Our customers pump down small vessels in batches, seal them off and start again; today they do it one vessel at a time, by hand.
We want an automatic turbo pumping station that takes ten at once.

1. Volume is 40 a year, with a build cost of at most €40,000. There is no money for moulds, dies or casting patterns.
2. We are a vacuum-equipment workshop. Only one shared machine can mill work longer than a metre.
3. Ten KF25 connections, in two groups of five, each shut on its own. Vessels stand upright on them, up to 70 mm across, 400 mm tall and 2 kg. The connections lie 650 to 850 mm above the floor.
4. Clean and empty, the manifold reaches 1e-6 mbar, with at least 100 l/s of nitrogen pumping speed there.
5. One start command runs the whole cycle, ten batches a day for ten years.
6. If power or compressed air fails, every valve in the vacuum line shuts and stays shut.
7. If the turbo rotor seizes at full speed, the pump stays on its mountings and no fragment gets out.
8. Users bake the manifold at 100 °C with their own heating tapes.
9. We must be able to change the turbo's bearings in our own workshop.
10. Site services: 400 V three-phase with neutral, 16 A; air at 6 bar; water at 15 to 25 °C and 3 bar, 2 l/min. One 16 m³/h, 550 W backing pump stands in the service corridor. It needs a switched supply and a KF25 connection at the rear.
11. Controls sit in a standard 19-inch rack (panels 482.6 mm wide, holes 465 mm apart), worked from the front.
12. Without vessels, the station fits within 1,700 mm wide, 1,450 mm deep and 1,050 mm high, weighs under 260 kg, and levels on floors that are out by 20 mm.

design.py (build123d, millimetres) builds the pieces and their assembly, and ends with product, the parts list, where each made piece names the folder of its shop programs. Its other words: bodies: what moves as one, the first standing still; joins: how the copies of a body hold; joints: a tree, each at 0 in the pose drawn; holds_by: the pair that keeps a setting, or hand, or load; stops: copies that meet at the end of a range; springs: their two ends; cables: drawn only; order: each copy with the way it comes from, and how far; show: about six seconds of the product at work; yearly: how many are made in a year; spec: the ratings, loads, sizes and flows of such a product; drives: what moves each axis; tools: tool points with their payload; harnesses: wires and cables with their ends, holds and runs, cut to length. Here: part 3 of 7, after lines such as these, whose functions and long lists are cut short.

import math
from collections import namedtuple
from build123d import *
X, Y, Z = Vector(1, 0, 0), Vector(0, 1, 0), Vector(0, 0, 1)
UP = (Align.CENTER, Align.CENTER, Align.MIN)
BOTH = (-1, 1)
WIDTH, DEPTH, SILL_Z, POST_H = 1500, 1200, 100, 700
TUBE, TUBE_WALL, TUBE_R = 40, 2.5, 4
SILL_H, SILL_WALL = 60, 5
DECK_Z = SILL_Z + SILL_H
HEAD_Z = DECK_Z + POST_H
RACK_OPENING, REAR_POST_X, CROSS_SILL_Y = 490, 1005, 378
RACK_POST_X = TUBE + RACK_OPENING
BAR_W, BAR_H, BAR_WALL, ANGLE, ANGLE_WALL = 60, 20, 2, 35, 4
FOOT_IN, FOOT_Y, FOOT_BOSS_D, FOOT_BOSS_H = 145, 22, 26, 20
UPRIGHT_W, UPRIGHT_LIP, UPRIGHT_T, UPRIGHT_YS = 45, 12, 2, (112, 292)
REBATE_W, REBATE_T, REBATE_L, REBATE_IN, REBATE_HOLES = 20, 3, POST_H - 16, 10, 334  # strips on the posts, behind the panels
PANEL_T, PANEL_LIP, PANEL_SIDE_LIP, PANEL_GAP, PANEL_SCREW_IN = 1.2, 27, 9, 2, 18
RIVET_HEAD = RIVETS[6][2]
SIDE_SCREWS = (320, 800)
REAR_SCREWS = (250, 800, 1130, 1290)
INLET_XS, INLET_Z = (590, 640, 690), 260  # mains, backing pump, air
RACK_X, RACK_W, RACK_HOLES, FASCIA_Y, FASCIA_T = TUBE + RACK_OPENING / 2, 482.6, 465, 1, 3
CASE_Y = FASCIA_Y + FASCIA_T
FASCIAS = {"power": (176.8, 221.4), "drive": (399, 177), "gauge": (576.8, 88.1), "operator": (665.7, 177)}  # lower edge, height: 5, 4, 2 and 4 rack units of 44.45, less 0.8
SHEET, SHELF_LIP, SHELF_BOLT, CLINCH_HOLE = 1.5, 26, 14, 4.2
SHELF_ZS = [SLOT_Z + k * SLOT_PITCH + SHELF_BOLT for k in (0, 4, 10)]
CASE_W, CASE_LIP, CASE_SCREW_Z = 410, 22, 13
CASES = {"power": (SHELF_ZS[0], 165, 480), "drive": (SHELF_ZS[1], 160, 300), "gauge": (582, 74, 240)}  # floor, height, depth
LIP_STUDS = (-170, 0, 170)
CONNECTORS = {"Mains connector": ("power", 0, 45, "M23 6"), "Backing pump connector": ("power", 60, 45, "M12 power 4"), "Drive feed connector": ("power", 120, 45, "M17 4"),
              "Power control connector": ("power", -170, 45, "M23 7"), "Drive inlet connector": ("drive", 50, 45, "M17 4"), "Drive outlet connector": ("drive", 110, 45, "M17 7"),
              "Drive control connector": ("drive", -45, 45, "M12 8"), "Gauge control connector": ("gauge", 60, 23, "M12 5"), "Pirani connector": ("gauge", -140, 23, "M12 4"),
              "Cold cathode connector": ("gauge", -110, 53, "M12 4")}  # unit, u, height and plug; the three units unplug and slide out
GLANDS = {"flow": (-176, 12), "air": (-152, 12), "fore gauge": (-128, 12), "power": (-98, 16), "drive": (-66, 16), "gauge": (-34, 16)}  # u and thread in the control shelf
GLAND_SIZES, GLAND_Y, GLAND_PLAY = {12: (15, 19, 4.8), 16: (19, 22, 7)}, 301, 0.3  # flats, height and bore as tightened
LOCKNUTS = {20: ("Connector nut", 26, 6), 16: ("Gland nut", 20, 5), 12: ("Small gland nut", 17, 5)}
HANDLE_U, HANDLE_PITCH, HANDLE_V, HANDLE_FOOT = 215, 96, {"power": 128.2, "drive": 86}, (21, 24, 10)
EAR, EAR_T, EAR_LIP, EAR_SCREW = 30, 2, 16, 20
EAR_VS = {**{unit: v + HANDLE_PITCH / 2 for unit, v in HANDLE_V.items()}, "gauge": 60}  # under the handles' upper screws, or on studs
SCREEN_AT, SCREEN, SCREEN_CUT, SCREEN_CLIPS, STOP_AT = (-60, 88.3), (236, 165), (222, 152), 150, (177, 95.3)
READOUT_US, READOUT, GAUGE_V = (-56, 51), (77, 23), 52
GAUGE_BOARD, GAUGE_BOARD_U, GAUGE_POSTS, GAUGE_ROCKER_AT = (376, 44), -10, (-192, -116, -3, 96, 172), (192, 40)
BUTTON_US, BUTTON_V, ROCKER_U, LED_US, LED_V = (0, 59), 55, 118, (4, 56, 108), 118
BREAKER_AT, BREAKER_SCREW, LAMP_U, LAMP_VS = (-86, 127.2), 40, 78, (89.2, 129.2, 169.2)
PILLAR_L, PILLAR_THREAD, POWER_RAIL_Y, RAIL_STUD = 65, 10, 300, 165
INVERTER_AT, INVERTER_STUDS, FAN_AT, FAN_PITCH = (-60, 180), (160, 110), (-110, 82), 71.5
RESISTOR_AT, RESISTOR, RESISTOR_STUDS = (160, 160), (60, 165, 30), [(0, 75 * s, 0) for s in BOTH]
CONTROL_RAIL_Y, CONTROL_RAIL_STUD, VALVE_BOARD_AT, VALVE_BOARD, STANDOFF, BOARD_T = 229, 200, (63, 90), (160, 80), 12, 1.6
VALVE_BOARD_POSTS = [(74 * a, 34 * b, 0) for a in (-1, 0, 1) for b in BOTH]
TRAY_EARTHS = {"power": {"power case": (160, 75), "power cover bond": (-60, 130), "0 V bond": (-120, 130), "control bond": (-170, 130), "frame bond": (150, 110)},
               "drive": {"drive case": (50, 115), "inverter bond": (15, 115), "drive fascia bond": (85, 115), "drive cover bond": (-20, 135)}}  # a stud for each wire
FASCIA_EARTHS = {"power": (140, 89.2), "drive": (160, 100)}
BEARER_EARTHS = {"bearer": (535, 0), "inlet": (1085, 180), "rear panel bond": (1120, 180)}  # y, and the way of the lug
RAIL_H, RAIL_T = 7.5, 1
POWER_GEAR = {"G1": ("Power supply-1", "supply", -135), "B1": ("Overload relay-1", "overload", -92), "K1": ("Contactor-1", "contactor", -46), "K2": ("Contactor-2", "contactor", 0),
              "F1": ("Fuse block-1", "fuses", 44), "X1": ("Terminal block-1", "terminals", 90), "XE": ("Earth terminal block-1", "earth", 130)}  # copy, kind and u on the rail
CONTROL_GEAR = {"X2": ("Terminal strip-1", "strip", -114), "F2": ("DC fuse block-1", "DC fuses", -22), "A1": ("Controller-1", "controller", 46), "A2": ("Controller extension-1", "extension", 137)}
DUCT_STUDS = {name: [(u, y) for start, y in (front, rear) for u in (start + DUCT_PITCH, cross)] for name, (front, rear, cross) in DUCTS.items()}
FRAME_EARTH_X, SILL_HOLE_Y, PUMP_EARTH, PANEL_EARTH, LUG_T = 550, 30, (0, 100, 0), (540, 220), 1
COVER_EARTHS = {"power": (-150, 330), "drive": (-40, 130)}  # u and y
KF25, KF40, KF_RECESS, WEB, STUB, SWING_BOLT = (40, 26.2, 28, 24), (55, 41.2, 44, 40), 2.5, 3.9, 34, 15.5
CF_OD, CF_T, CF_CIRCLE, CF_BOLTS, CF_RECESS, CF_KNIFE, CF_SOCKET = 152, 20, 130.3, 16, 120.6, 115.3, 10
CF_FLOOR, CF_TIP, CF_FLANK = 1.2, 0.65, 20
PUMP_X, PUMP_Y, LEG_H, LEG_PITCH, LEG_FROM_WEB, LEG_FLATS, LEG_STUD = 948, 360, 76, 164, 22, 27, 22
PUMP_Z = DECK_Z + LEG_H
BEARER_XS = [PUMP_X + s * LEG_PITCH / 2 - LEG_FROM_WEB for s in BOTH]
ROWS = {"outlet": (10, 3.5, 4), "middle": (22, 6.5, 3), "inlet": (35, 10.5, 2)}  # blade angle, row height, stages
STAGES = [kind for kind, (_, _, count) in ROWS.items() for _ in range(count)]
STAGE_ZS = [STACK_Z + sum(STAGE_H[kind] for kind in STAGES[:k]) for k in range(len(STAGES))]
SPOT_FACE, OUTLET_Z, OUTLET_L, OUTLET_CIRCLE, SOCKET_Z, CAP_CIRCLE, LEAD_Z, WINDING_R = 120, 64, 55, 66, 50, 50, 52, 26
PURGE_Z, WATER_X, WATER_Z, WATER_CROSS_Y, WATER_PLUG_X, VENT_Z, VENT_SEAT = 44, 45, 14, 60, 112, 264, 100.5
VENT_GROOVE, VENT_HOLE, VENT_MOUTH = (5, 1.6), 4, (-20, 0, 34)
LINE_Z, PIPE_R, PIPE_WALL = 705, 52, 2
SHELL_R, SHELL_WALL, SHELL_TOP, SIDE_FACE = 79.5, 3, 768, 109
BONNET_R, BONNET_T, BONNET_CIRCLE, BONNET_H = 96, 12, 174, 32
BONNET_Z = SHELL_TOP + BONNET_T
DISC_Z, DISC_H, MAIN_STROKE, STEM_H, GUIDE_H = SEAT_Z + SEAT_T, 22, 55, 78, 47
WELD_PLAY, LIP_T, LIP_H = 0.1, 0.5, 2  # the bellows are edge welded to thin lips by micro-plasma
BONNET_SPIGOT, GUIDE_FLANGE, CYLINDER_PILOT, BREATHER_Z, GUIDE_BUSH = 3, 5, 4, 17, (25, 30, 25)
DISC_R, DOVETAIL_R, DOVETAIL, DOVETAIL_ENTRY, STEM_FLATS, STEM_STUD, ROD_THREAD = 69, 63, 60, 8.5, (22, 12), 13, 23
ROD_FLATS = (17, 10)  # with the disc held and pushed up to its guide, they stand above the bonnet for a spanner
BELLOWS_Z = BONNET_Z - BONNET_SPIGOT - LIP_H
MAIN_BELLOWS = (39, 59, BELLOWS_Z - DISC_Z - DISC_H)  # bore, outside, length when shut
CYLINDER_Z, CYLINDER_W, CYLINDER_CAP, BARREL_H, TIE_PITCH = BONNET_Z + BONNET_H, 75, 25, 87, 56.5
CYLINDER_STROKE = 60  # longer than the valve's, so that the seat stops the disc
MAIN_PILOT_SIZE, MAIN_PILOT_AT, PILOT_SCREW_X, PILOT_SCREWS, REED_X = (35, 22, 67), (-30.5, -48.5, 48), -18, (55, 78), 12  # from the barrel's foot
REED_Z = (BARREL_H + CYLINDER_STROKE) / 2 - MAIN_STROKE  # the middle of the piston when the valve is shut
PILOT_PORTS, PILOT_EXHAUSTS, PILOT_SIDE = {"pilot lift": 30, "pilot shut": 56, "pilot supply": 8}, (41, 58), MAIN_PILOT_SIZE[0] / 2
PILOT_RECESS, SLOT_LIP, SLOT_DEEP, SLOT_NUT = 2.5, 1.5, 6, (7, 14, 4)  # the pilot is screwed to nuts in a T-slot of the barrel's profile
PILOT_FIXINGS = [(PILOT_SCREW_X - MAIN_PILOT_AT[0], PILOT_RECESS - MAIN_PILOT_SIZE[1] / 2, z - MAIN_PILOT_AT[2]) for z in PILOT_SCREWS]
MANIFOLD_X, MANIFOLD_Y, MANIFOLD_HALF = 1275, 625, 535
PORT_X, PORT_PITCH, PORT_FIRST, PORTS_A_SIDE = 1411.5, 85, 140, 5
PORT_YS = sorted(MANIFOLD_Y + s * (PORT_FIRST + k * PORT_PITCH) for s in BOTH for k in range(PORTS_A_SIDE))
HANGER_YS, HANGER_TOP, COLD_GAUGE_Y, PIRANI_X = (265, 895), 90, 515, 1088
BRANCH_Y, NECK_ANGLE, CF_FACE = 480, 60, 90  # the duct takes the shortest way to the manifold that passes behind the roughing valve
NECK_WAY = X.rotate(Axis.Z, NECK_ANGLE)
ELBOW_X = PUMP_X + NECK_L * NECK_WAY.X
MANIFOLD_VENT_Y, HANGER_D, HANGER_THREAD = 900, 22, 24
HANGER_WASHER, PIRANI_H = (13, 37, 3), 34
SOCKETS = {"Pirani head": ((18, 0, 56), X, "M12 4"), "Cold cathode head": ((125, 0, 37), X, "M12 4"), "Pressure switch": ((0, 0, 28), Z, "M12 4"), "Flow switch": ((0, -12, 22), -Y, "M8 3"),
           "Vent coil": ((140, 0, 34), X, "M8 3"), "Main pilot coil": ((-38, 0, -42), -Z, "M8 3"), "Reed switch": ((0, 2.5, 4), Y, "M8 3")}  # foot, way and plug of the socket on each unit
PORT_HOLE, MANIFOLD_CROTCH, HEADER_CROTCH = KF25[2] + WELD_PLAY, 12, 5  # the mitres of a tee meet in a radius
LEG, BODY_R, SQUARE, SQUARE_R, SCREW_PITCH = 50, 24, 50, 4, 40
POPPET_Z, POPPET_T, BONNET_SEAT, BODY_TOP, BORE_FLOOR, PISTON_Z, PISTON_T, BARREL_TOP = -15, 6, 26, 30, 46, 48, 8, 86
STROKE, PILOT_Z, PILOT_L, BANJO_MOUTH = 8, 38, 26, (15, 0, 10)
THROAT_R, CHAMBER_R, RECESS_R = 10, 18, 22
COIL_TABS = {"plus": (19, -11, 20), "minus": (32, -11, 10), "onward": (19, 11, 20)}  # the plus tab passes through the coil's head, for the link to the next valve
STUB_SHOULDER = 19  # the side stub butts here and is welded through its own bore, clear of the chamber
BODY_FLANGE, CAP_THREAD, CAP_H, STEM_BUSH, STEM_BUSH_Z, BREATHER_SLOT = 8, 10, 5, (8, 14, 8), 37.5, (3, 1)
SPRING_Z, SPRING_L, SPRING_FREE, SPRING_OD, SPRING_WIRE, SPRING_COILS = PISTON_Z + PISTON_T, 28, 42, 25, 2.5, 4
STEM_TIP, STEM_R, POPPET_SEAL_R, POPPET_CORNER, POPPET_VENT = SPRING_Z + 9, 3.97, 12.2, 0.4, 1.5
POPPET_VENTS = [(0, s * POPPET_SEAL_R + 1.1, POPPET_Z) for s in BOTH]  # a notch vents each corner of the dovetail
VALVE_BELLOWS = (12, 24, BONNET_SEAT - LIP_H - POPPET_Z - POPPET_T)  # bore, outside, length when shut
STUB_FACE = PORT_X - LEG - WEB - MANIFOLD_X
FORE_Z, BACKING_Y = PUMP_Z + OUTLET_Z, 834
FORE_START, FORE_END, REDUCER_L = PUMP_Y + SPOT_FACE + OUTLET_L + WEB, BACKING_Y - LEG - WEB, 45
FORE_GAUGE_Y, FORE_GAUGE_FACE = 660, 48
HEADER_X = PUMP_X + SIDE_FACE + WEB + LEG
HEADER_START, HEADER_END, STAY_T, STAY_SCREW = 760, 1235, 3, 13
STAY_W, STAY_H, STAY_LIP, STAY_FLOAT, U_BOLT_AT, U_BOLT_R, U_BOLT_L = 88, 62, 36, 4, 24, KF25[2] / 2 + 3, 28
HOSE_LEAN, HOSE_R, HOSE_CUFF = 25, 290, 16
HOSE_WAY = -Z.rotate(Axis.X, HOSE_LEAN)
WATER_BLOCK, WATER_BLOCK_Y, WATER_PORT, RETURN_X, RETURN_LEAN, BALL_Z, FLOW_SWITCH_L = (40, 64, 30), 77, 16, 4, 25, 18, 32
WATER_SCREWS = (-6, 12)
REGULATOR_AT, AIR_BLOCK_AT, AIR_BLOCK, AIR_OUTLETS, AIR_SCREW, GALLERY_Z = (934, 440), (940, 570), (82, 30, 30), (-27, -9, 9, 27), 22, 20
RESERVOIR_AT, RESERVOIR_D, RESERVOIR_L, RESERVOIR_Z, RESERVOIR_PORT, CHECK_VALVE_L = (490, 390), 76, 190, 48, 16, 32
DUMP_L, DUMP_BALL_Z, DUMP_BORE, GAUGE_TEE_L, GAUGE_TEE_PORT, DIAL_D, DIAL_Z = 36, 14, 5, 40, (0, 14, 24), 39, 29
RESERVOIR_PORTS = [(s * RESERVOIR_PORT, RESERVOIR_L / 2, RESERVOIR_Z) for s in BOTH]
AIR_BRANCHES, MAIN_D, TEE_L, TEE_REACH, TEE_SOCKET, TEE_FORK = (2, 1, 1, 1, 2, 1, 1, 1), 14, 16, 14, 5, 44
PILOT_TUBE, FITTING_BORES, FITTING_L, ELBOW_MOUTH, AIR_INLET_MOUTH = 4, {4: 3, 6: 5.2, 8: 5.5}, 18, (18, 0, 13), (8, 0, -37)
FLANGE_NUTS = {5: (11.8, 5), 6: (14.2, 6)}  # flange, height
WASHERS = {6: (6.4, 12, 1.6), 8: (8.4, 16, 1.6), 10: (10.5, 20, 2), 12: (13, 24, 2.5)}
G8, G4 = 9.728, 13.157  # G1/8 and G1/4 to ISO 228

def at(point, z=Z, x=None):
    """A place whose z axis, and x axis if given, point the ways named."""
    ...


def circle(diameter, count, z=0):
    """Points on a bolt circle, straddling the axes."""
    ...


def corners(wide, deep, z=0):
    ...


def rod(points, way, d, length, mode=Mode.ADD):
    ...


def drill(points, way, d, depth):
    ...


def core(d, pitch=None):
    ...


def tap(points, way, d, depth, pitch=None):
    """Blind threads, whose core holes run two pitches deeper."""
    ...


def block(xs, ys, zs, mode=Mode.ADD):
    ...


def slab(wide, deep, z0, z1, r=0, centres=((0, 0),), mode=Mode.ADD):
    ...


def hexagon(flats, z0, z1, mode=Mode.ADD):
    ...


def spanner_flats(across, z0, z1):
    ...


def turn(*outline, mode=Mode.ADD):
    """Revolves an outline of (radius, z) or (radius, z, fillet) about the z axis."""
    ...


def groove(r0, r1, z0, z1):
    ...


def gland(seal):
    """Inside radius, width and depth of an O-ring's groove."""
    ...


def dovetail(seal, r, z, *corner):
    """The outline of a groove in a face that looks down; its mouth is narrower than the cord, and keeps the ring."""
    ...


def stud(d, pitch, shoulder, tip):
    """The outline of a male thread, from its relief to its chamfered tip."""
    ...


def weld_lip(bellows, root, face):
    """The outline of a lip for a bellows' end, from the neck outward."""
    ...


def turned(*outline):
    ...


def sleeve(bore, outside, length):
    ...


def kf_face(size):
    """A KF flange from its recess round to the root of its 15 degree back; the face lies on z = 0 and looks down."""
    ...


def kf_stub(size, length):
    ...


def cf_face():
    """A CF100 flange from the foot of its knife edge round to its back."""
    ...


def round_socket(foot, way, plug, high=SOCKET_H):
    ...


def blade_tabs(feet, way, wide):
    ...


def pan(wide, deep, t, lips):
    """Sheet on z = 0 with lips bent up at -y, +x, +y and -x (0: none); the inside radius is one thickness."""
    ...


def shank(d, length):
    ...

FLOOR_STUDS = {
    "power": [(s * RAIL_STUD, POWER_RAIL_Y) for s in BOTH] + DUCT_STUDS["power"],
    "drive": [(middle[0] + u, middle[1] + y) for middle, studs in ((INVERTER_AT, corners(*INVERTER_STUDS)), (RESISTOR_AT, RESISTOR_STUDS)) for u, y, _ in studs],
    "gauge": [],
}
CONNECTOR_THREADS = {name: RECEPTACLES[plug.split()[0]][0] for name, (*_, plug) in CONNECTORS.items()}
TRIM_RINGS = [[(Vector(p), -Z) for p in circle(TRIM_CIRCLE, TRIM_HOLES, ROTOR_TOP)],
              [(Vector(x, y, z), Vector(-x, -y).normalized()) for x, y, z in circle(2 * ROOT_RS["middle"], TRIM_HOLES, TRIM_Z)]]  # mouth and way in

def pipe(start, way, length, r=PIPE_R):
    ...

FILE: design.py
def make_main_bonnet():
    lip, recess = BELLOWS_Z - BONNET_Z, BONNET_H - CYLINDER_PILOT - GUIDE_FLANGE
    with BuildPart() as bonnet:
        turn((18, lip), *weld_lip(MAIN_BELLOWS, -BONNET_SPIGOT, lip)[::-1], (69.4, -BONNET_SPIGOT), (69.9, 0.5 - BONNET_SPIGOT), (69.9, 0), (BONNET_R, 0), (BONNET_R, BONNET_T - 1),
             (BONNET_R - 1, BONNET_T), (53, BONNET_T, 1), (53, BONNET_H), (22.55, BONNET_H), (22.55, recess), (18.5, recess), (18, recess - 1))
        drill(circle(BONNET_CIRCLE, 8), Z, 6.6, BONNET_T)
        tap(corners(TIE_PITCH, TIE_PITCH, BONNET_H), -Z, 8, 16)
        drill([(0, 0, BREATHER_Z)], Y, 5, 55)  # the bellows breathe here
    return bonnet.part


def make_stem_guide():
    """Hangs in the air inside the bellows; the cylinder's pilot keeps its flange down."""
    top, bush, seat = BONNET_H - CYLINDER_PILOT, GUIDE_BUSH[2] - GUIDE_H, GUIDE_BUSH[1] / 2
    with BuildPart() as guide:
        turn((seat, 1 - GUIDE_H), (15.4, -GUIDE_H), (17.5, -GUIDE_H), (17.97, 1 - GUIDE_H), (17.97, top - GUIDE_FLANGE), (22, top - GUIDE_FLANGE), (22, top), (13.5, top), (13.5, bush), (seat, bush))
        groove(17, 18, BREATHER_Z - 3, BREATHER_Z + 3)
        drill([(0, 0, BREATHER_Z), (0, 0, bush + 8)], Y, 4, 18)
    return guide.part


def make_main_disc():
    with BuildPart() as disc:
        turn((0, 0), (DISC_R, 0), (DISC_R, 9), (31, 14, 2), (31, DISC_H - LIP_H), *weld_lip(MAIN_BELLOWS, DISC_H - LIP_H, DISC_H), (0, DISC_H))
        turn(*dovetail("Main disc seal", DOVETAIL_R, 0), mode=Mode.SUBTRACT)
        drill([(0, DOVETAIL_R, 0)], Z, DOVETAIL_ENTRY, gland("Main disc seal")[2])  # lets the cutter in and vents the groove
        tap([(0, 0, DISC_H)], -Z, 12, STEM_STUD + 2, 1.25)
    return disc.part


def make_main_stem():
    flats, high = STEM_FLATS
    with BuildPart() as stem:
        turn((0, -STEM_STUD), *stud(12, 1.25, 0, -STEM_STUD)[::-1], (12.47, 0), (12.47, STEM_H - 2), (11.7, STEM_H), (0, STEM_H))
        tap([(0, 0, STEM_H)], -Z, 16, ROD_THREAD, 1.5)
        spanner_flats(flats, 0, high)
    return stem.part


def cylinder_cap(rod_end):
    with BuildPart() as cap:
        slab(CYLINDER_W, CYLINDER_W, 0, CYLINDER_CAP, 7)
        drill(corners(TIE_PITCH, TIE_PITCH), Z, 8.5, CYLINDER_CAP)
        drill([(0, CYLINDER_W / 2, CYLINDER_CAP / 2)], -Y, G8, 8)
        drill([(0, CYLINDER_W / 2, CYLINDER_CAP / 2)], -Y, 5, 20)
        drill([(0, 21, CYLINDER_CAP / 2)], Z if rod_end else -Z, 4, CYLINDER_CAP / 2)
        if rod_end:
            rod([(0, 0, 0)], -Z, 45, CYLINDER_PILOT)
            Hole(10.03)
        else:
            drill(corners(TIE_PITCH, TIE_PITCH, CYLINDER_CAP), -Z, 14, 8)
            rod([(0, 0, CYLINDER_CAP)], Z, 40, 3)
    return cap.part


def make_cylinder_barrel():
    half = CYLINDER_W / 2
    with BuildPart() as barrel:
        slab(CYLINDER_W, CYLINDER_W, 0, BARREL_H, 8)
        slab(4, 32, 0, BARREL_H, centres=[(s * half, 0) for s in BOTH], mode=Mode.SUBTRACT)
        slab(6, 8, 0, BARREL_H, centres=[(REED_X, s * half) for s in BOTH], mode=Mode.SUBTRACT)
        Hole(31.5)
        drill(corners(TIE_PITCH, TIE_PITCH), Z, 8.5, BARREL_H)
        for wide, start in ((4.4, 0), (SLOT_NUT[0] + 0.2, SLOT_LIP)):
            block((PILOT_SCREW_X - wide / 2, PILOT_SCREW_X + wide / 2), (start - half, SLOT_DEEP - half), (0, BARREL_H), Mode.SUBTRACT)
    return barrel.part


def make_slot_nut():
    with BuildPart() as nut:
        slab(*SLOT_NUT[:2], 0, SLOT_NUT[2])
        Hole(2)
    return nut.part


def make_cylinder_rod():
    top = CYLINDER_Z + CYLINDER_CAP + BARREL_H - MAIN_STROKE - (DISC_Z + DISC_H + STEM_H)
    piston = top - BARREL_H + CYLINDER_STROKE
    with BuildPart() as piece:
        turn((0, -20), (8, -20), (8, 0), (10, 0), (10, piston), (31.45, piston), (31.45, top), (0, top))
        spanner_flats(ROD_FLATS[0], 0, ROD_FLATS[1])
    return piece.part


def make_reed_switch():
    with BuildPart() as switch:
        Box(6, 5, 24)
        round_socket(*SOCKETS["Reed switch"])
    return switch.part


def make_main_pilot():
    wide, deep, high = MAIN_PILOT_SIZE
    with BuildPart() as valve:
        slab(wide, deep, 0, high, 2)
        drill(PILOT_FIXINGS, Y, 4.3, deep)
        drill(PILOT_FIXINGS, -Y, 7.5, PILOT_RECESS)
        drill([(PILOT_SIDE, 0, z) for z in PILOT_EXHAUSTS], -X, G8, 8)
        drill([(-PILOT_SIDE, 0, z) for z in PILOT_PORTS.values()], X, G8, 8)
    return valve.part


def make_main_pilot_coil():
    with BuildPart() as coil:
        slab(33, 21, -40, 0, 3)
        block((-50, -16), (-10, 10), (-42, -16))
        rod([(0, 0, -40)], -Z, 14, 6)
        round_socket(*SOCKETS["Main pilot coil"])
    return coil.part


def make_silencer():
    with BuildPart() as silencer:
        turn((0, -6), (G8 / 2, -6), (G8 / 2, 0), (5.5, 0), (5.5, 6), (4, 20), (0, 20))
        hexagon(12, 0, 5)
    return silencer.part


# Manifold and duct

def make_cf_flange():
    bore, socket = PIPE_R - PIPE_WALL, PIPE_R + WELD_PLAY
    with BuildPart() as flange:
        turn((bore, CF_FLOOR), *cf_face(), (socket, CF_T), (socket, CF_SOCKET), (bore, CF_SOCKET))
        drill(circle(CF_CIRCLE, CF_BOLTS), Z, 8.4, CF_T)
    return flange.part


def make_cf_blank():
    with BuildPart() as flange:
        turn((0, CF_FLOOR), *cf_face(), (0, CF_T))
        drill(circle(CF_CIRCLE, CF_BOLTS), Z, 8.4, CF_T)
    return flange.part


def make_cf_gasket():
    knife, outside = CF_KNIFE / 2, CF_RECESS / 2 - 0.075
    face = [(50.9, 1), (knife - 0.1, 1), (knife, CF_TIP), (knife + 1, 1), (outside, 1)]
    return turned(*face, *[(r, -z) for r, z in reversed(face)])


def make_kf25_stub():
    return kf_stub(KF25, STUB)


def make_kf40_stub():
    return kf_stub(KF40, STUB)


def wedge(reach, crotch, mode, y=0):
    """The two mitres of an equal tee whose branch leaves toward -x."""
    with BuildSketch() as outline:
        Polygon((0, y), (-reach, y + reach), (-reach, y - reach), align=None)
        fillet(outline.vertices().sort_by(Axis.X)[-1], crotch)
    extrude(outline.sketch, reach, both=True, mode=mode)


def make_manifold_tube():
    half = MANIFOLD_HALF - CF_SOCKET
    with BuildPart() as tube:
        pipe((0, -half, 0), Y, 2 * half)
        wedge(CF_FACE, MANIFOLD_CROTCH, Mode.SUBTRACT, BRANCH_Y - MANIFOLD_Y)
        drill([(0, y - MANIFOLD_Y, 0) for y in PORT_YS], X, PORT_HOLE, STUB_FACE)
        drill([(0, MANIFOLD_VENT_Y - MANIFOLD_Y, 0)], -X, PORT_HOLE, STUB_FACE)
        drill([(0, COLD_GAUGE_Y - MANIFOLD_Y, 0)], Z, PORT_HOLE, STUB_FACE)
    return tube.part


def make_manifold_branch():
    with BuildPart() as branch:
        pipe((0, 0, 0), -X, CF_FACE - CF_SOCKET)
        wedge(CF_FACE, MANIFOLD_CROTCH, Mode.INTERSECT)
    return branch.part


def make_short_duct():
    """Runs along x from the corner of the mitred elbow."""
    with BuildPart() as duct:
        pipe((-PIPE_R, 0, 0), X, PIPE_R + MANIFOLD_X - CF_FACE - CF_SOCKET - ELBOW_X)
        split(bisect_by=Plane(origin=(0, 0, 0), z_dir=X + NECK_WAY))
        drill([(PIRANI_X - ELBOW_X, 0, 0)], Z, PORT_HOLE, STUB_FACE)
    return duct.part


def make_hanger_boss():
    with BuildPart() as boss:
        rod([(0, 0, 0)], Z, HANGER_D, HANGER_TOP)
        drill([(0, -20, 0)], Y, 2 * PIPE_R, 40)
        tap([(0, 0, HANGER_TOP)], -Z, 12, HANGER_THREAD)
    return boss.part


def make_hanger_stud():
    return turned((0, 0), *shank(12, 130))


def make_gauge_tube(d, high):
    return turned((8, KF_RECESS), *kf_face(KF25), (14, 12), (d / 2, 13), (d / 2, high), (0, high), (0, high - 3), (8, high - 3))


def make_pirani_head():
    with BuildPart() as head:
        slab(36, 36, PIRANI_H, PIRANI_H + 32, 3)
        round_socket(*SOCKETS["Pirani head"])
    return head.part


def make_cold_cathode_head():
    with BuildPart() as head:
        block((10, 125), (-22, 22), (16, 58))
        fillet(head.edges().filter_by(Axis.X), 8)
        drill([(0, 0, 0)], Z, 40, 60)
        round_socket(*SOCKETS["Cold cathode head"])
    return head.part


def make_vent_valve():
    with BuildPart() as valve:
        turn((0, KF_RECESS), *kf_face(KF25), (14, 30), (0, 30))
        rod([VENT_MOUTH], X, 36, 100)
        rod([(62, 0, 34)], X, 44, 10)
        drill([(0, 0, 0)], Z, 8, 34)
        drill([VENT_MOUTH], X, 6, 12)
        drill([VENT_MOUTH], X, G8, 8)
    return valve.part


def make_vent_throttle():
    with BuildPart() as throttle:
        rod([(0, 0, 0)], -Z, G8, 6)
        hexagon(13, 0, 5)
        Hole(0.3)
        drill([(0, 0, 5)], -Z, 10, 1)  # the face of its filter disc
    return throttle.part


def make_vent_coil():
    with BuildPart() as coil:
        block((80, 140), (-19, 19), (15, 53))
        fillet(coil.edges().filter_by(Axis.X), 5)
        round_socket(*SOCKETS["Vent coil"])
    return coil.part


# KF25 angle valve, air to open and spring to shut

def valve_chamber(stock=0):
    """The outline of a valve's seat, chamber and bonnet recess."""
    seat, wall, ledge, recess = POPPET_Z + stock, CHAMBER_R - stock, BONNET_SEAT + stock, RECESS_R - stock
    return [(THROAT_R, seat), (wall, seat), (wall, ledge), (recess, ledge), (recess, BODY_TOP - 1), (recess + 0.4, BODY_TOP)]

def make_valve_body(stock=0):
    flange = BODY_TOP - BODY_FLANGE
    with BuildPart() as body:
        turn((0, KF_RECESS - LEG), *[(r, z - LEG) for r, z in kf_face(KF25)], (14, -27), (BODY_R - 3, -25), (BODY_R, -22), (BODY_R, flange), (0, flange))
        slab(SQUARE, SQUARE, flange, BODY_TOP, SQUARE_R)
        turn((0, -LEG), (12, -LEG), (12, POPPET_Z - 8), (THROAT_R, POPPET_Z - 4), *valve_chamber(stock), (0, BODY_TOP), mode=Mode.SUBTRACT)
        drill([(0, 0, 0)], X, KF25[3], LEG)
        drill([(STUB_SHOULDER, 0, 0)], X, PORT_HOLE, LEG)
        drill(corners(SCREW_PITCH, SCREW_PITCH, BODY_TOP), -Z, 4, BODY_FLANGE)
    return body.part


def make_valve_stub():
    return kf_stub(KF25, LEG - STUB_SHOULDER)


def make_poppet():
    lip, shoulder, tip = POPPET_Z + POPPET_T, PISTON_Z - WASHERS[6][2], STEM_TIP
    r, wide, _ = gland("Piston bore seal")
    with BuildPart() as poppet:
        turn((0, POPPET_Z), (15, POPPET_Z), (15, lip - LIP_H - 0.5), (14.5, lip - LIP_H), *weld_lip(VALVE_BELLOWS, lip - LIP_H, lip), (STEM_R, lip, 1), (STEM_R, shoulder - 1), (3.7, shoulder),
             (3, shoulder), (3, tip - 0.8), (2.2, tip), (0, tip))
        turn(*dovetail("Poppet seal", POPPET_SEAL_R, POPPET_Z, POPPET_CORNER), mode=Mode.SUBTRACT)
        drill(POPPET_VENTS, Z, POPPET_VENT, gland("Poppet seal")[2])
        groove(r, 3, PISTON_Z + 2, PISTON_Z + 2 + wide)
    return poppet.part


def make_valve_bonnet():
    r, _, step = gland("Valve bonnet seal")
    top = BODY_TOP - BONNET_SEAT
    return turned((4.25, -LIP_H), *weld_lip(VALVE_BELLOWS, 0, -LIP_H)[::-1], (r, 0), (r, step), (21.95, step), (21.95, top), (4.25, top))


def make_valve_bellows():
    return sleeve(*VALVE_BELLOWS)  # the envelope of its folds


def make_main_bellows():
    return sleeve(*MAIN_BELLOWS)  # the envelope of its folds


def make_valve_cylinder():
    relief, seal_z, seat = BARREL_TOP - CAP_THREAD, STEM_BUSH_Z - gland("Stem seal")[1], STEM_BUSH[1] / 2
    with BuildPart() as cylinder:
        slab(SQUARE, SQUARE, BODY_TOP, BORE_FLOOR, SQUARE_R)
        rod([(0, 0, BORE_FLOOR)], Z, 46, BARREL_TOP - BORE_FLOOR)
        turn((0, BODY_TOP), (4.2, BODY_TOP), (4.2, seal_z), (5.6, seal_z), (5.6, STEM_BUSH_Z), (seat, STEM_BUSH_Z), (seat, BORE_FLOOR - 0.5), (seat + 0.3, BORE_FLOOR), (18, BORE_FLOOR), (18, relief - 5),
             (18.6, relief - 3), (20.2, relief - 3), (20.2, relief), (20, relief), (20, BARREL_TOP), (0, BARREL_TOP), mode=Mode.SUBTRACT)  # M40 x 1.5
        drill(corners(SCREW_PITCH, SCREW_PITCH, BODY_TOP), Z, 4.5, BORE_FLOOR - BODY_TOP)
        drill(corners(SCREW_PITCH, SCREW_PITCH, BORE_FLOOR), -Z, 7.5, 3)
        # Air passes from the pilot to the room under the piston
        tap([(-SQUARE / 2, 0, PILOT_Z)], X, G8, 8)
        drill([(-14, 0, BORE_FLOOR)], -Z, 5.5, BORE_FLOOR - PILOT_Z)
        block((0, SQUARE / 2), (-BREATHER_SLOT[0] / 2, BREATHER_SLOT[0] / 2), (BODY_TOP, BODY_TOP + BREATHER_SLOT[1]), Mode.SUBTRACT)  # the bellows breathe here
    return cylinder.part


def make_valve_piston():
    with BuildPart() as piston:
        turn((3.05, 0.8), (3.4, 0), (17.95, 0), (17.95, PISTON_T), (3.05, PISTON_T))
        groove(15.5, 18, 2, 6)
    return piston.part


def make_valve_spring():
    return sleeve(SPRING_OD - 2 * SPRING_WIRE, SPRING_OD, SPRING_L)  # the envelope of its coils


def make_valve_cap():
    stop, seat = SPRING_Z + STROKE - BARREL_TOP, SPRING_Z + SPRING_L - BARREL_TOP
    with BuildPart() as cap:
        turn((1, seat), (13.5, seat), (13.5, stop), (17, stop), (17, -CAP_THREAD), *stud(40, 1.5, 0, -CAP_THREAD)[::-1], (23, 0), (23, CAP_H - 2), (21, CAP_H), (1, CAP_H))
        drill([(16 * s, 0, CAP_H) for s in BOTH], -Z, 4, 3)  # for a pin spanner
    return cap.part


def make_pilot_valve():
    """Screws into the cylinder at z = 0; its coil lies toward +x."""
    with BuildPart() as valve:
        slab(24, 24, 2, PILOT_L, 3)
        turn((0, -6), (G8 / 2, -6), (G8 / 2, 0), (7, 0), (7, 2), (0, 2))
        drill([(0, 0, -6)], Z, 2.5, PILOT_L + 6)
        drill([(0, 0, PILOT_L)], -Z, 5, 6)
    return valve.part


def make_pilot_coil():
    with BuildPart() as coil:
        block((12, 40), (-11, 11), (3, PILOT_L + 1))
        fillet(coil.edges().filter_by(Axis.X), 3)
        rod([(40, 0, 15)], X, 12, 5)
        for foot in COIL_TABS.values():
            blade_tabs([foot], math.copysign(1, foot[1]) * Y, 4.8)
    return coil.part


# Backing line

def make_foreline_tube():
    with BuildPart() as tube:
        pipe((0, 0, 0), Z, FORE_END - FORE_START - STUB - REDUCER_L, KF40[2] / 2)
        drill([(0, 0, FORE_GAUGE_Y - FORE_START - STUB)], X, PORT_HOLE, FORE_GAUGE_FACE)
    return tube.part


def make_foreline_reducer():
    return turned((12, KF_RECESS), *kf_face(KF25), (14, 20), (KF40[2] / 2, 38), (KF40[2] / 2, REDUCER_L), (KF40[3] / 2, REDUCER_L), (KF40[3] / 2, 38), (12, 20))


def make_header_tube():
    with BuildPart() as tube:
        pipe((0, HEADER_START + STUB - BACKING_Y, 0), Y, HEADER_END - HEADER_START - 2 * STUB, KF25[2] / 2)
        wedge(LEG, HEADER_CROTCH, Mode.SUBTRACT)
    return tube.part


def make_header_branch():
    with BuildPart() as branch:
        pipe((0, 0, 0), -X, SIDE_FACE - STUB, KF25[2] / 2)
        wedge(SIDE_FACE, HEADER_CROTCH, Mode.INTERSECT)
    return branch.part


def make_header_stay():
    """Its slots, and the U-bolt that slides along the header, take the line where it lies; they are tightened last."""
    post = REAR_POST_X + TUBE / 2 - (HEADER_X - KF25[2] / 2 - STAY_W / 2)
    with BuildPart() as stay:
        add(pan(STAY_W, STAY_H, STAY_T, (0, STAY_LIP, 0, 0)))
        for face, centres, angle in ((Plane.XY, [(post, s * STAY_SCREW) for s in BOTH], 0), (Plane.YZ.offset(STAY_W / 2 - STAY_T), [(s * U_BOLT_R, U_BOLT_AT) for s in BOTH], 90)):
            with BuildSketch(face):
                with Locations(*centres):
                    SlotCenterToCenter(2 * STAY_FLOAT, 6.6, rotation=angle)
            extrude(amount=STAY_T, mode=Mode.SUBTRACT)
    return stay.part


def make_u_bolt():
    """Lies round a tube along y; its legs point to -z."""
    r = U_BOLT_R
    with BuildPart() as bolt:
        with BuildLine(Plane.XZ):
            Line((r, -U_BOLT_L), (r, 0))
            CenterArc((0, 0), r, 0, 180)
            Line((-r, 0), (-r, -U_BOLT_L))
        with BuildSketch(Plane.XY.offset(-U_BOLT_L)):
            with Locations((r, 0)):
                Circle(3)
        sweep()
    return bolt.part


def make_roughing_hose():
    """Its origin lies on the axis of the roughing valve."""
    drop = LINE_Z - FORE_Z
    top, foot = HOSE_WAY * (LEG + WEB), Vector(0, HEADER_START - WEB - PUMP_Y, -drop)
    with BuildPart() as hose:
        with BuildLine():
            FilletPolyline(top + HOSE_WAY * HOSE_CUFF, HOSE_WAY * (-drop / HOSE_WAY.Z), foot - Y * HOSE_CUFF, radius=HOSE_R)
        with BuildSketch(Plane(top + HOSE_WAY * HOSE_CUFF, x_dir=X, z_dir=HOSE_WAY)):
            Circle(14.3)
            Circle(13.6, mode=Mode.SUBTRACT)
        sweep()
        with Locations(at(top, HOSE_WAY), at(foot, -Y)):
            add(kf_stub(KF25, HOSE_CUFF))
    return hose.part


# Water and air

def make_water_block():
    wide, deep, high = WATER_BLOCK
    with BuildPart() as piece:
        slab(wide, deep, 0, high)
        tap([(-wide / 2, s * WATER_PORT, high / 2) for s in BOTH], X, G4, 11)
        drill([(-wide / 2, -WATER_PORT, high / 2)], X, 8, wide)
        tap([(wide / 2, -WATER_PORT, high / 2)], -X, G8, 9)
        drill([(-wide / 2, WATER_PORT, high / 2)], X, 8, wide / 2 + RETURN_X)
        tap([(RETURN_X, deep / 2, high / 2)], -Y, G4, 10)
        drill([(RETURN_X, deep / 2, high / 2)], -Y, core(G4), deep / 2 - WATER_PORT + 8)
        tap([(x, 0, 0) for x in WATER_SCREWS], Z, 5, 12)
    return piece.part


def make_water_cock():
    with BuildPart() as cock:
        turn((0, -9), (G4 / 2, -9), (G4 / 2, 0), (7, 0), (7, 40), (5, 40), (5.5, 58), (4.5, 64), (0, 64))
        hexagon(20, 0, 36)
        drill([(0, 0, -9)], Z, 7, 73)
        drill([(0, -6, BALL_Z)], Y, 12, 13)
        drill([(0, 0, BALL_Z)], Y, 7, 12)
    return cock.part


def make_cock_handle():
    with BuildPart() as handle:
        rod([(0, -6, BALL_Z)], Y, 11.94, 12.95)
        rod([(0, 0, BALL_Z)], Y, 6.94, 13)
        block((-5, 5), (13, 17), (10, 62))
        drill([(0, 0, 0)], Z, 7, 36)
    return handle.part


def make_hose_barb():
    with BuildPart() as barb:
        turn((0, -9), (G4 / 2, -9), (G4 / 2, 0), (7, 0), (7, 20), (6, 20), (7, 28), (6, 28), (7, 36), (5.5, 42), (0, 42))
        hexagon(19, 0, 12)
        Hole(3.5)
    return barb.part


def make_flow_switch():
    """Water comes in at the top and leaves by the nose."""
    with BuildPart() as switch:
        turn((0, -8), (G4 / 2, -8), (G4 / 2, 0), (9, 0), (9, 8), (13, 8), (13, FLOW_SWITCH_L - 2), (9, FLOW_SWITCH_L), (0, FLOW_SWITCH_L))
        hexagon(22, 0, 8)
        round_socket(*SOCKETS["Flow switch"])
        Hole(3)
        drill([(0, 0, FLOW_SWITCH_L)], -Z, G8, 8)
    return switch.part


def make_air_block():
    wide, deep, high = AIR_BLOCK
    with BuildPart() as piece:
        slab(wide, deep, 0, high)
        drill([(-wide / 2, 0, GALLERY_Z)], X, core(G8), wide / 2 + AIR_OUTLETS[-1] + 7)
        tap([(-wide / 2, 0, GALLERY_Z)], X, G8, 8)
        for xs, side in ((AIR_OUTLETS[-1:], -1), (AIR_OUTLETS, 1)):
            tap([(x, side * deep / 2, GALLERY_Z) for x in xs], -side * Y, G8, 7.5)
            drill([(x, side * deep / 2, GALLERY_Z) for x in xs], -side * Y, 6, deep / 2)
        tap([(s * AIR_SCREW, 0, 0) for s in BOTH], Z, 5, 10)
    return piece.part


def make_pressure_switch():
    with BuildPart() as switch:
        turn((0, -6), (G8 / 2, -6), (G8 / 2, 0), (7, 0), (7, 8), (11, 8), (11, 28), (0, 28))
        hexagon(17, 0, 8)
        round_socket(*SOCKETS["Pressure switch"])
    return switch.part


def make_air_regulator():
    with BuildPart() as regulator:
        slab(58, 24, 0, 10, 2)
        slab(40, 40, 10, 50, 4)
        rod([(0, 20, 30)], Y, 30, 45)
        rod([(0, -20, 30)], -Y, 34, 68)
        rod([(0, 0, 50)], Z, 38, 18)
        drill([(-20, 0, 30)], X, 5, 40)
        drill([(s * AIR_SCREW, 0, 0) for s in BOTH], Z, 5, 10)
        for s in BOTH:
            drill([(20 * s, 0, 30)], -s * X, G8, 8)
    return regulator.part


def make_air_reservoir():
    """Its foot lies on z = 0, and its ports look along y."""
    r, half = RESERVOIR_D / 2, RESERVOIR_L / 2
    shell = turned((0, -half), (r, -half, 10), (r, half, 10), (0, half))
    room = turned((0, 2 - half), (r - 1.5, 2 - half, 9), (r - 1.5, half - 8, 3), (0, half - 8))
    with BuildPart() as reservoir:
        slab(58, 60, 0, RESERVOIR_Z - r)
        slab(30, 60, 0, RESERVOIR_Z)
        with Locations(at((0, 0, RESERVOIR_Z), Y, X)):
            add(shell)
            add(room, mode=Mode.SUBTRACT)
        drill(RESERVOIR_PORTS, -Y, G8, 8)
        drill([(s * AIR_SCREW, 0, 0) for s in BOTH], Z, 5, 10)
    return reservoir.part


def make_check_valve():
    with BuildPart() as valve:
        turn((0, -6), (G8 / 2, -6), (G8 / 2, 0), (6, 0), (6, CHECK_VALVE_L), (0, CHECK_VALVE_L))
        hexagon(14, 0, 14)
        Hole(2)
        drill([(0, 0, CHECK_VALVE_L)], -Z, 6, 14)
    return valve.part


def make_dump_valve():
    """Shuts off what comes from above, and lets what lies under its nose out at the side."""
    with BuildPart() as valve:
        hexagon(17, 0, DUMP_L)
        rod([(0, 0, 0)], -Z, G8, 6)
        Hole(DUMP_BORE / 2)
        drill([(0, 0, DUMP_L)], -Z, G8, 8)
        drill([(0, -5, DUMP_BALL_Z)], Y, 10, 10)
        drill([(0, 0, DUMP_BALL_Z)], Y, 6, 10)
        drill([(0, 0, DUMP_BALL_Z)], X, 2, 10)
    return valve.part


def make_dump_lever():
    with BuildPart() as lever:
        rod([(0, -5, DUMP_BALL_Z)], Y, 9.94, 9.95)
        rod([(0, 0, DUMP_BALL_Z)], Y, 5.94, 11)
        block((-5, 5), (11, 14), (DUMP_BALL_Z - 6, DUMP_BALL_Z + 36))
        drill([(0, 0, 0)], Z, DUMP_BORE, DUMP_L)
        drill([(0, 0, DUMP_BALL_Z)], -X, 3, 10)
    return lever.part


def make_gauge_tee():
    with BuildPart() as tee:
        slab(16, 16, 0, GAUGE_TEE_L, 3)
        rod([(0, 0, 0)], -Z, G8, 6)
        rod([GAUGE_TEE_PORT], -Y, 14, GAUGE_TEE_PORT[1])
        Hole(DUMP_BORE / 2)
        drill([GAUGE_TEE_PORT], -Y, 4, GAUGE_TEE_PORT[1])
        drill([GAUGE_TEE_PORT], -Y, G8, 8)
        drill([(0, 0, GAUGE_TEE_L)], -Z, G8, 8)
    return tee.part


def make_reserve_gauge():
    r = DIAL_D / 2
    with BuildPart() as gauge:
        turn((0, 8), (r - 1, 8, 2), (r - 1, DIAL_Z - 1), (r, DIAL_Z - 1), (r, DIAL_Z + 5, 1), (r - 2.5, DIAL_Z + 5), (r - 2.5, DIAL_Z), (0, DIAL_Z))
        slab(14, 14, 0, 8)
        rod([(0, 0, 0)], -Z, G8, 6)
        drill([(0, 0, -6)], Z, 2, 12)
        with Locations((0, 0, DIAL_Z)):
            with PolarLocations(r - 5, 11, -45, 270, endpoint=True):
                Box(3, 0.6, 0.6, mode=Mode.SUBTRACT)
            with PolarLocations(4, 1, 225):
                Box(16, 1.2, 1, align=UP)
    return gauge.part


def tee_ways(branches):
    return [X.rotate(Axis.Y, TEE_FORK * ((branches - 1) / 2 - k)) for k in range(branches)]


def make_air_tee(branches, onward=MAIN_D, feed=MAIN_D):
    """The main runs along z and is fed from above."""
    with BuildPart() as tee:
        Cylinder(10.5, TEE_L)
        for way in tee_ways(branches):
            rod([(0, 0, 0)], way, PILOT_TUBE + 4, TEE_REACH)
        for way, tube, reach in [(-Z, onward, TEE_L / 2), (Z, feed, TEE_L / 2), *[(way, PILOT_TUBE, TEE_REACH) for way in tee_ways(branches)]]:
            if tube:
                drill([(reach - TEE_SOCKET) * way], way, tube, TEE_SOCKET + 1)
                drill([(0, 0, 0)], way, min(tube - 2, FITTING_BORES[8]), reach)
    return tee.part


# Places

def crossing(x, z):
    """A frame member that runs from the rear to the front."""
    return Pos(x, DEPTH - TUBE, z) * Rot(0, 0, -90)


def on(unit, u=0, v=0, back=0, way=-Y):
    """A place on a rack panel, so far behind its front."""
    return at((RACK_X + u, FASCIA_Y + back, FASCIAS[unit][0] + v), way, X)


def inside(unit, u, y, up=0, way=Z):
    """A place in a rack case, so far above the underside of its floor."""
    return at((RACK_X + u, y, CASES[unit][0] + up), way, X)


def on_axis(z):
    return Pos(PUMP_X, PUMP_Y, z)


def up(z):
    return Pos(0, 0, z)


OVER = Rot(180, 0, 0)
FRONT, RIGHT, REAR, LEFT = (Pos(x, y) * Rot(0, 0, 90 * k) for k, (x, y) in enumerate([(0, 0), (WIDTH, 0), (WIDTH, DEPTH), (0, DEPTH)]))
POSTS = [at((x, y, DECK_Z), Y, Z) for x, y in [(0, 0), (WIDTH - TUBE, 0), (WIDTH - TUBE, DEPTH - TUBE), (0, DEPTH - TUBE), (RACK_POST_X, 0)]]
UPRIGHTS = [at((RACK_X + s * RACK_OPENING / 2, y, DECK_Z + POST_H / 2), s * X, Z) for s in BOTH for y in UPRIGHT_YS]
PANEL_STRIPS = [(post, side * at((x + s * REBATE_W / 2, REBATE_IN, DECK_Z + POST_H / 2), Y, X)) for post, side, x, s in [
    ("Post-2", FRONT, WIDTH - TUBE, -1), ("Post-3", REAR, TUBE, 1), ("Rear post-1", REAR, WIDTH - REAR_POST_X - TUBE, -1), ("Rear post-1", REAR, WIDTH - REAR_POST_X, 1),
    ("Post-4", REAR, WIDTH - TUBE, -1), ("Post-4", LEFT, TUBE, 1), ("Post-1", LEFT, DEPTH - TUBE, -1)]]
FEET = [side * Pos(x, FOOT_Y) for side in (FRONT, REAR) for x in (FOOT_IN, WIDTH - FOOT_IN)]
PANEL_FIXINGS = [LEFT * Pos(x, PANEL_SCREW_IN) for x in SIDE_SCREWS] + [REAR * Pos(WIDTH - x, PANEL_SCREW_IN) for x in REAR_SCREWS]
STAY_FIXINGS = [at((REAR_POST_X + TUBE / 2, DEPTH - TUBE, FORE_Z + s * STAY_SCREW), -Y) for s in BOTH]
RIVET_NUTS = [p * up(HEAD_Z) * OVER for p in PANEL_FIXINGS + [RIGHT * Pos(x, PANEL_SCREW_IN) for x in SIDE_SCREWS]] + STAY_FIXINGS
INLETS = [at((x, DEPTH, INLET_Z), Y) for x in INLET_XS]

CASE_REAR = {unit: CASE_Y + deep for unit, (_, _, deep) in CASES.items()}
TRAYS = {unit: inside(unit, 0, CASE_Y + deep / 2) for unit, (_, _, deep) in CASES.items()}
COVERS = {unit: TRAYS[unit] * up(high) * OVER for unit, (_, high, _) in CASES.items()}
COVER_SCREWS = [TRAYS[unit] * at((a * CASE_W / 2, b * (deep / 2 - 40), CASE_SCREW_Z), a * X) for unit, (_, _, deep) in CASES.items() for a in BOTH for b in BOTH]
EARS = [at((RACK_X + s * CASE_W / 2, CASE_Y + EAR / 2, FASCIAS[unit][0] + v), s * X, -s * Z) for unit, v in EAR_VS.items() for s in BOTH]
EAR_FIXINGS, EAR_STUDS = [ear * Pos(0, EAR_SCREW - EAR / 2) for ear in EARS], [on("gauge", s * HANDLE_U, EAR_VS["gauge"], 0, Y) for s in BOTH]
SHELF_BOLTS = [at((RACK_X + s * (RACK_OPENING / 2 + UPRIGHT_T), y, z - SHELF_BOLT), s * X) for z in SHELF_ZS for s in BOTH for y in UPRIGHT_YS]
LIP_FIXINGS = [inside(unit, u, FASCIA_Y, CASE_SCREW_Z, Y) for unit in CASES for u in LIP_STUDS]
POWER_RAIL = inside("power", 0, POWER_RAIL_Y, SHEET)
BREAKER_RAIL = on("power", *BREAKER_AT, FASCIA_T + PILLAR_L + RAIL_T)
PILLARS = [BREAKER_RAIL * Pos(s * BREAKER_SCREW, 0, RAIL_T) for s in BOTH]
CONTROL_RAIL = Pos(RACK_X, CONTROL_RAIL_Y, SHELF_ZS[2])
RAIL_FIXINGS = [rail * Pos(s * u, 0, -SHEET) for rail, u in ((POWER_RAIL, RAIL_STUD), (CONTROL_RAIL, CONTROL_RAIL_STUD)) for s in BOTH]
FLOORS = {**{unit: inside(unit, 0, 0, SHEET) for unit in CASES}, "control": Pos(RACK_X, 0, SHELF_ZS[2])}
DUCT_FIXINGS = [FLOORS[name] * Pos(u, y, -SHEET) for name, studs in DUCT_STUDS.items() for u, y in studs]
FLOOR_FIXINGS = [inside("drive", *spot) for spot in FLOOR_STUDS["drive"]]
ENTRIES = {**{name: inside(unit, u, CASE_REAR[unit], z, Y) for name, (unit, u, z, _) in CONNECTORS.items()},
           **{name: FLOORS["control"] * at((u, GLAND_Y, -SHEET), -Z, X) for name, (u, _) in GLANDS.items()}}
GLANDS_OF = {d: [name for name, (_, thread) in GLANDS.items() if thread == d] for d in LOCKNUTS}
ENTRY_NUTS = {d: [name for name, thread in CONNECTOR_THREADS.items() if thread == d] + GLANDS_OF[d] for d in LOCKNUTS}
# Earth points are masked from paint; each wire leaves its stud along x
EARTH_BOLTS = {**{name: (inside(unit, u, CASE_REAR[unit], z) * (at((0, 0, 0), Y, -Z) if name == "frame bond" else at((0, -SHEET, 0), -Y, -Z)), SHEET)
                  for unit, studs in TRAY_EARTHS.items() for name, (u, z) in studs.items()},
               "frame": (Pos(FRAME_EARTH_X, CROSS_SILL_Y + SILL_HOLE_Y, DECK_Z) * Rot(0, 0, 90), SILL_WALL), "rear panel": (at((PANEL_EARTH[0], DEPTH - PANEL_T, PANEL_EARTH[1]), -Y, X), PANEL_T),
               **{name: (Pos(BEARER_XS[0] + LEG_FROM_WEB, y, DECK_Z) * Rot(0, 0, way), SILL_WALL) for name, (y, way) in BEARER_EARTHS.items()}}
EARTH_POINTS = {**{name: place for name, (place, _) in EARTH_BOLTS.items()}, **{f"{unit} fascia": on(unit, *spot, FASCIA_T, Y) * Rot(0, 0, 90) for unit, spot in FASCIA_EARTHS.items()},
                **{f"{unit} cover": inside(unit, *spot, CASES[unit][1] - SHEET, -Z) for unit, spot in COVER_EARTHS.items()}}
FAN = inside("drive", FAN_AT[0], CASE_REAR["drive"] - SHEET, FAN_AT[1], -Y)
INVERTER, BRAKE_RESISTOR = inside("drive", *INVERTER_AT, SHEET), inside("drive", *RESISTOR_AT, SHEET)
BUTTONS = [*[on("drive", u, BUTTON_V) for u in BUTTON_US], on("operator", *STOP_AT)]
ROCKERS = {"drive": on("drive", ROCKER_U, BUTTON_V), "gauge": on("gauge", *GAUGE_ROCKER_AT)}
LAMPS, LEDS = [on("power", LAMP_U, v) for v in LAMP_VS], [on("drive", u, LED_V) for u in LED_US]
GAUGE_BOARD_PLACE = on("gauge", GAUGE_BOARD_U, GAUGE_V, STANDOFF, Y)
VALVE_BOARD_PLACE = Pos(RACK_X + VALVE_BOARD_AT[0], VALVE_BOARD_AT[1], SHELF_ZS[2] - SHEET + STANDOFF) * Rot(0, 0, 180)
PANEL_STANDOFFS, SHELF_STANDOFFS = [on("gauge", u, GAUGE_V, 0, Y) for u in GAUGE_POSTS], [VALVE_BOARD_PLACE * Pos(p) * up(-STANDOFF) for p in VALVE_BOARD_POSTS]
GEAR = {tag: rail * Pos(u, 0) for rail, gear in ((POWER_RAIL, POWER_GEAR), (CONTROL_RAIL, CONTROL_GEAR)) for tag, (_, _, u) in gear.items()}

PUMP = on_axis(PUMP_Z)
LUGS = {**{name: place * up(FLANGE_NUTS[5][1]) for name, place in EARTH_POINTS.items()}, "pump": PUMP * at(PUMP_EARTH, -Z, Y)}
LEGS = [on_axis(DECK_Z) * Pos(p) for p in corners(LEG_PITCH, LEG_PITCH)]
STAGE_PLACES = {kind: [PUMP * up(z) for z, k in zip(STAGE_ZS, STAGES) if k == kind] for kind in ROWS}
TRIM_SCREWS = [PUMP * at(mouth, -way) for ring in TRIM_RINGS for mouth, way in ring[:2]]  # their holes and lengths suit each rotor
STATOR_ROWS = {kind: [p * up(h / 2) * Rot(0, 0, a) for p in STAGE_PLACES[kind] for a in (0, 180)] for kind, (_, h, _) in ROWS.items()}
OUTLET = PUMP * at((0, SPOT_FACE, OUTLET_Z), Y, Z)
OUTLET_JOINT = OUTLET * up(OUTLET_L + WEB / 2)
MOTOR_SOCKET = PUMP * at((-SPOT_FACE, 0, SOCKET_Z), -X, -Z)
BARREL = on_axis(CYLINDER_Z + CYLINDER_CAP)
MAIN_PILOT = BARREL * Pos(MAIN_PILOT_AT)
REED_SWITCHES = [BARREL * Pos(REED_X, CYLINDER_W / 2 - 1.5, z) for z in (REED_Z, REED_Z + MAIN_STROKE)]

MANIFOLD, HEADER = Pos(MANIFOLD_X, MANIFOLD_Y, LINE_Z), Pos(HEADER_X, BACKING_Y, FORE_Z)
BRANCH = Pos(MANIFOLD_X, BRANCH_Y, LINE_Z)
CF_JOINTS = [BRANCH * at((-CF_FACE, 0, 0), -X), *[MANIFOLD * at((0, s * MANIFOLD_HALF, 0), s * Y) for s in BOTH]]
CF_BOLT_PLACES = [joint * Pos(p) for joint in CF_JOINTS for p in circle(CF_CIRCLE, CF_BOLTS)]
HANGERS = [Pos(MANIFOLD_X, y, HEAD_Z + BAR_H) for y in HANGER_YS]
VALVES = {**{f"port valve {k + 1}": at((PORT_X, y, LINE_Z), -Z, -X) for k, y in enumerate(PORT_YS)},
          "roughing valve": at((HEADER_X, PUMP_Y, LINE_Z), X, HOSE_WAY), "backing valve": at((PUMP_X, BACKING_Y, FORE_Z), Y, X)}
VALVE_PLACES = list(VALVES.values())
SIDE_PORT = at((LEG, 0, 0), X, Y)
PILOTS = [valve * at((-SQUARE / 2, 0, PILOT_Z), -X, Z) for valve in VALVE_PLACES]

# KF25 faces that take a ring and a clamp, each looking outward, with the clamp's wing nut along x
STUB_FACES = {**{f"port valve {k + 1}": at((MANIFOLD_X + STUB_FACE, y, LINE_Z), X, -Z) for k, y in enumerate(PORT_YS)},
              "manifold vent": at((MANIFOLD_X - STUB_FACE, MANIFOLD_VENT_Y, LINE_Z), -X, -Z),
              "cold cathode": at((MANIFOLD_X, COLD_GAUGE_Y, LINE_Z + STUB_FACE), Z, -X),
              "pirani": at((PIRANI_X, BRANCH_Y, LINE_Z + STUB_FACE), Z, Y),
              "roughing valve": on_axis(LINE_Z) * at((SIDE_FACE, 0, 0), X, -Y),
              "test port": on_axis(LINE_Z) * at((-SIDE_FACE, 0, 0), -X, Z),
              "turbo vent": PUMP * at((VENT_SEAT + STUB, 0, VENT_Z), X, -Z),
              "fore gauge": at((PUMP_X, FORE_GAUGE_Y, FORE_Z + FORE_GAUGE_FACE), Z, Y)}
KF_FACES = {**STUB_FACES, "backing valve": at((PUMP_X, FORE_END, FORE_Z), Y, Z), "header": VALVES["backing valve"] * SIDE_PORT * Rot(0, 0, 180),
            "hose top": VALVES["roughing valve"] * SIDE_PORT * Rot(0, 0, 90), "hose foot": at((HEADER_X, HEADER_START, FORE_Z), -Y, X)}
KF_JOINTS = [face * up(WEB / 2) for face in KF_FACES.values()]
MATED = {name: face * up(WEB) for name, face in KF_FACES.items()}
REAR_PORT = at((HEADER_X, HEADER_END, FORE_Z), Y)
STAY = at((HEADER_X - KF25[2] / 2 - STAY_W / 2, DEPTH - TUBE - RIVET_HEAD, FORE_Z), -Y, X)
U_BOLT = at((HEADER_X, STAY.position.Y - U_BOLT_AT, FORE_Z), X, Z)
WORK_PORTS = [Pos(PORT_X, y, LINE_Z + LEG) for y in PORT_YS]
STUBS = [face * OVER for face in [*STUB_FACES.values(), MATED["header"] * OVER, KF_FACES["hose foot"], REAR_PORT]]
VENTS = [MATED["turbo vent"] * Rot(0, 0, -90), MATED["manifold vent"] * Rot(0, 0, 90)]
VENT_THROTTLE = VENTS[0] * at(VENT_MOUTH, -X)
PIRANI, COLD_CATHODE, FORE_GAUGE = MATED["pirani"] * Rot(0, 0, -90), MATED["cold cathode"] * Rot(0, 0, -90), MATED["fore gauge"] * Rot(0, 0, 90)
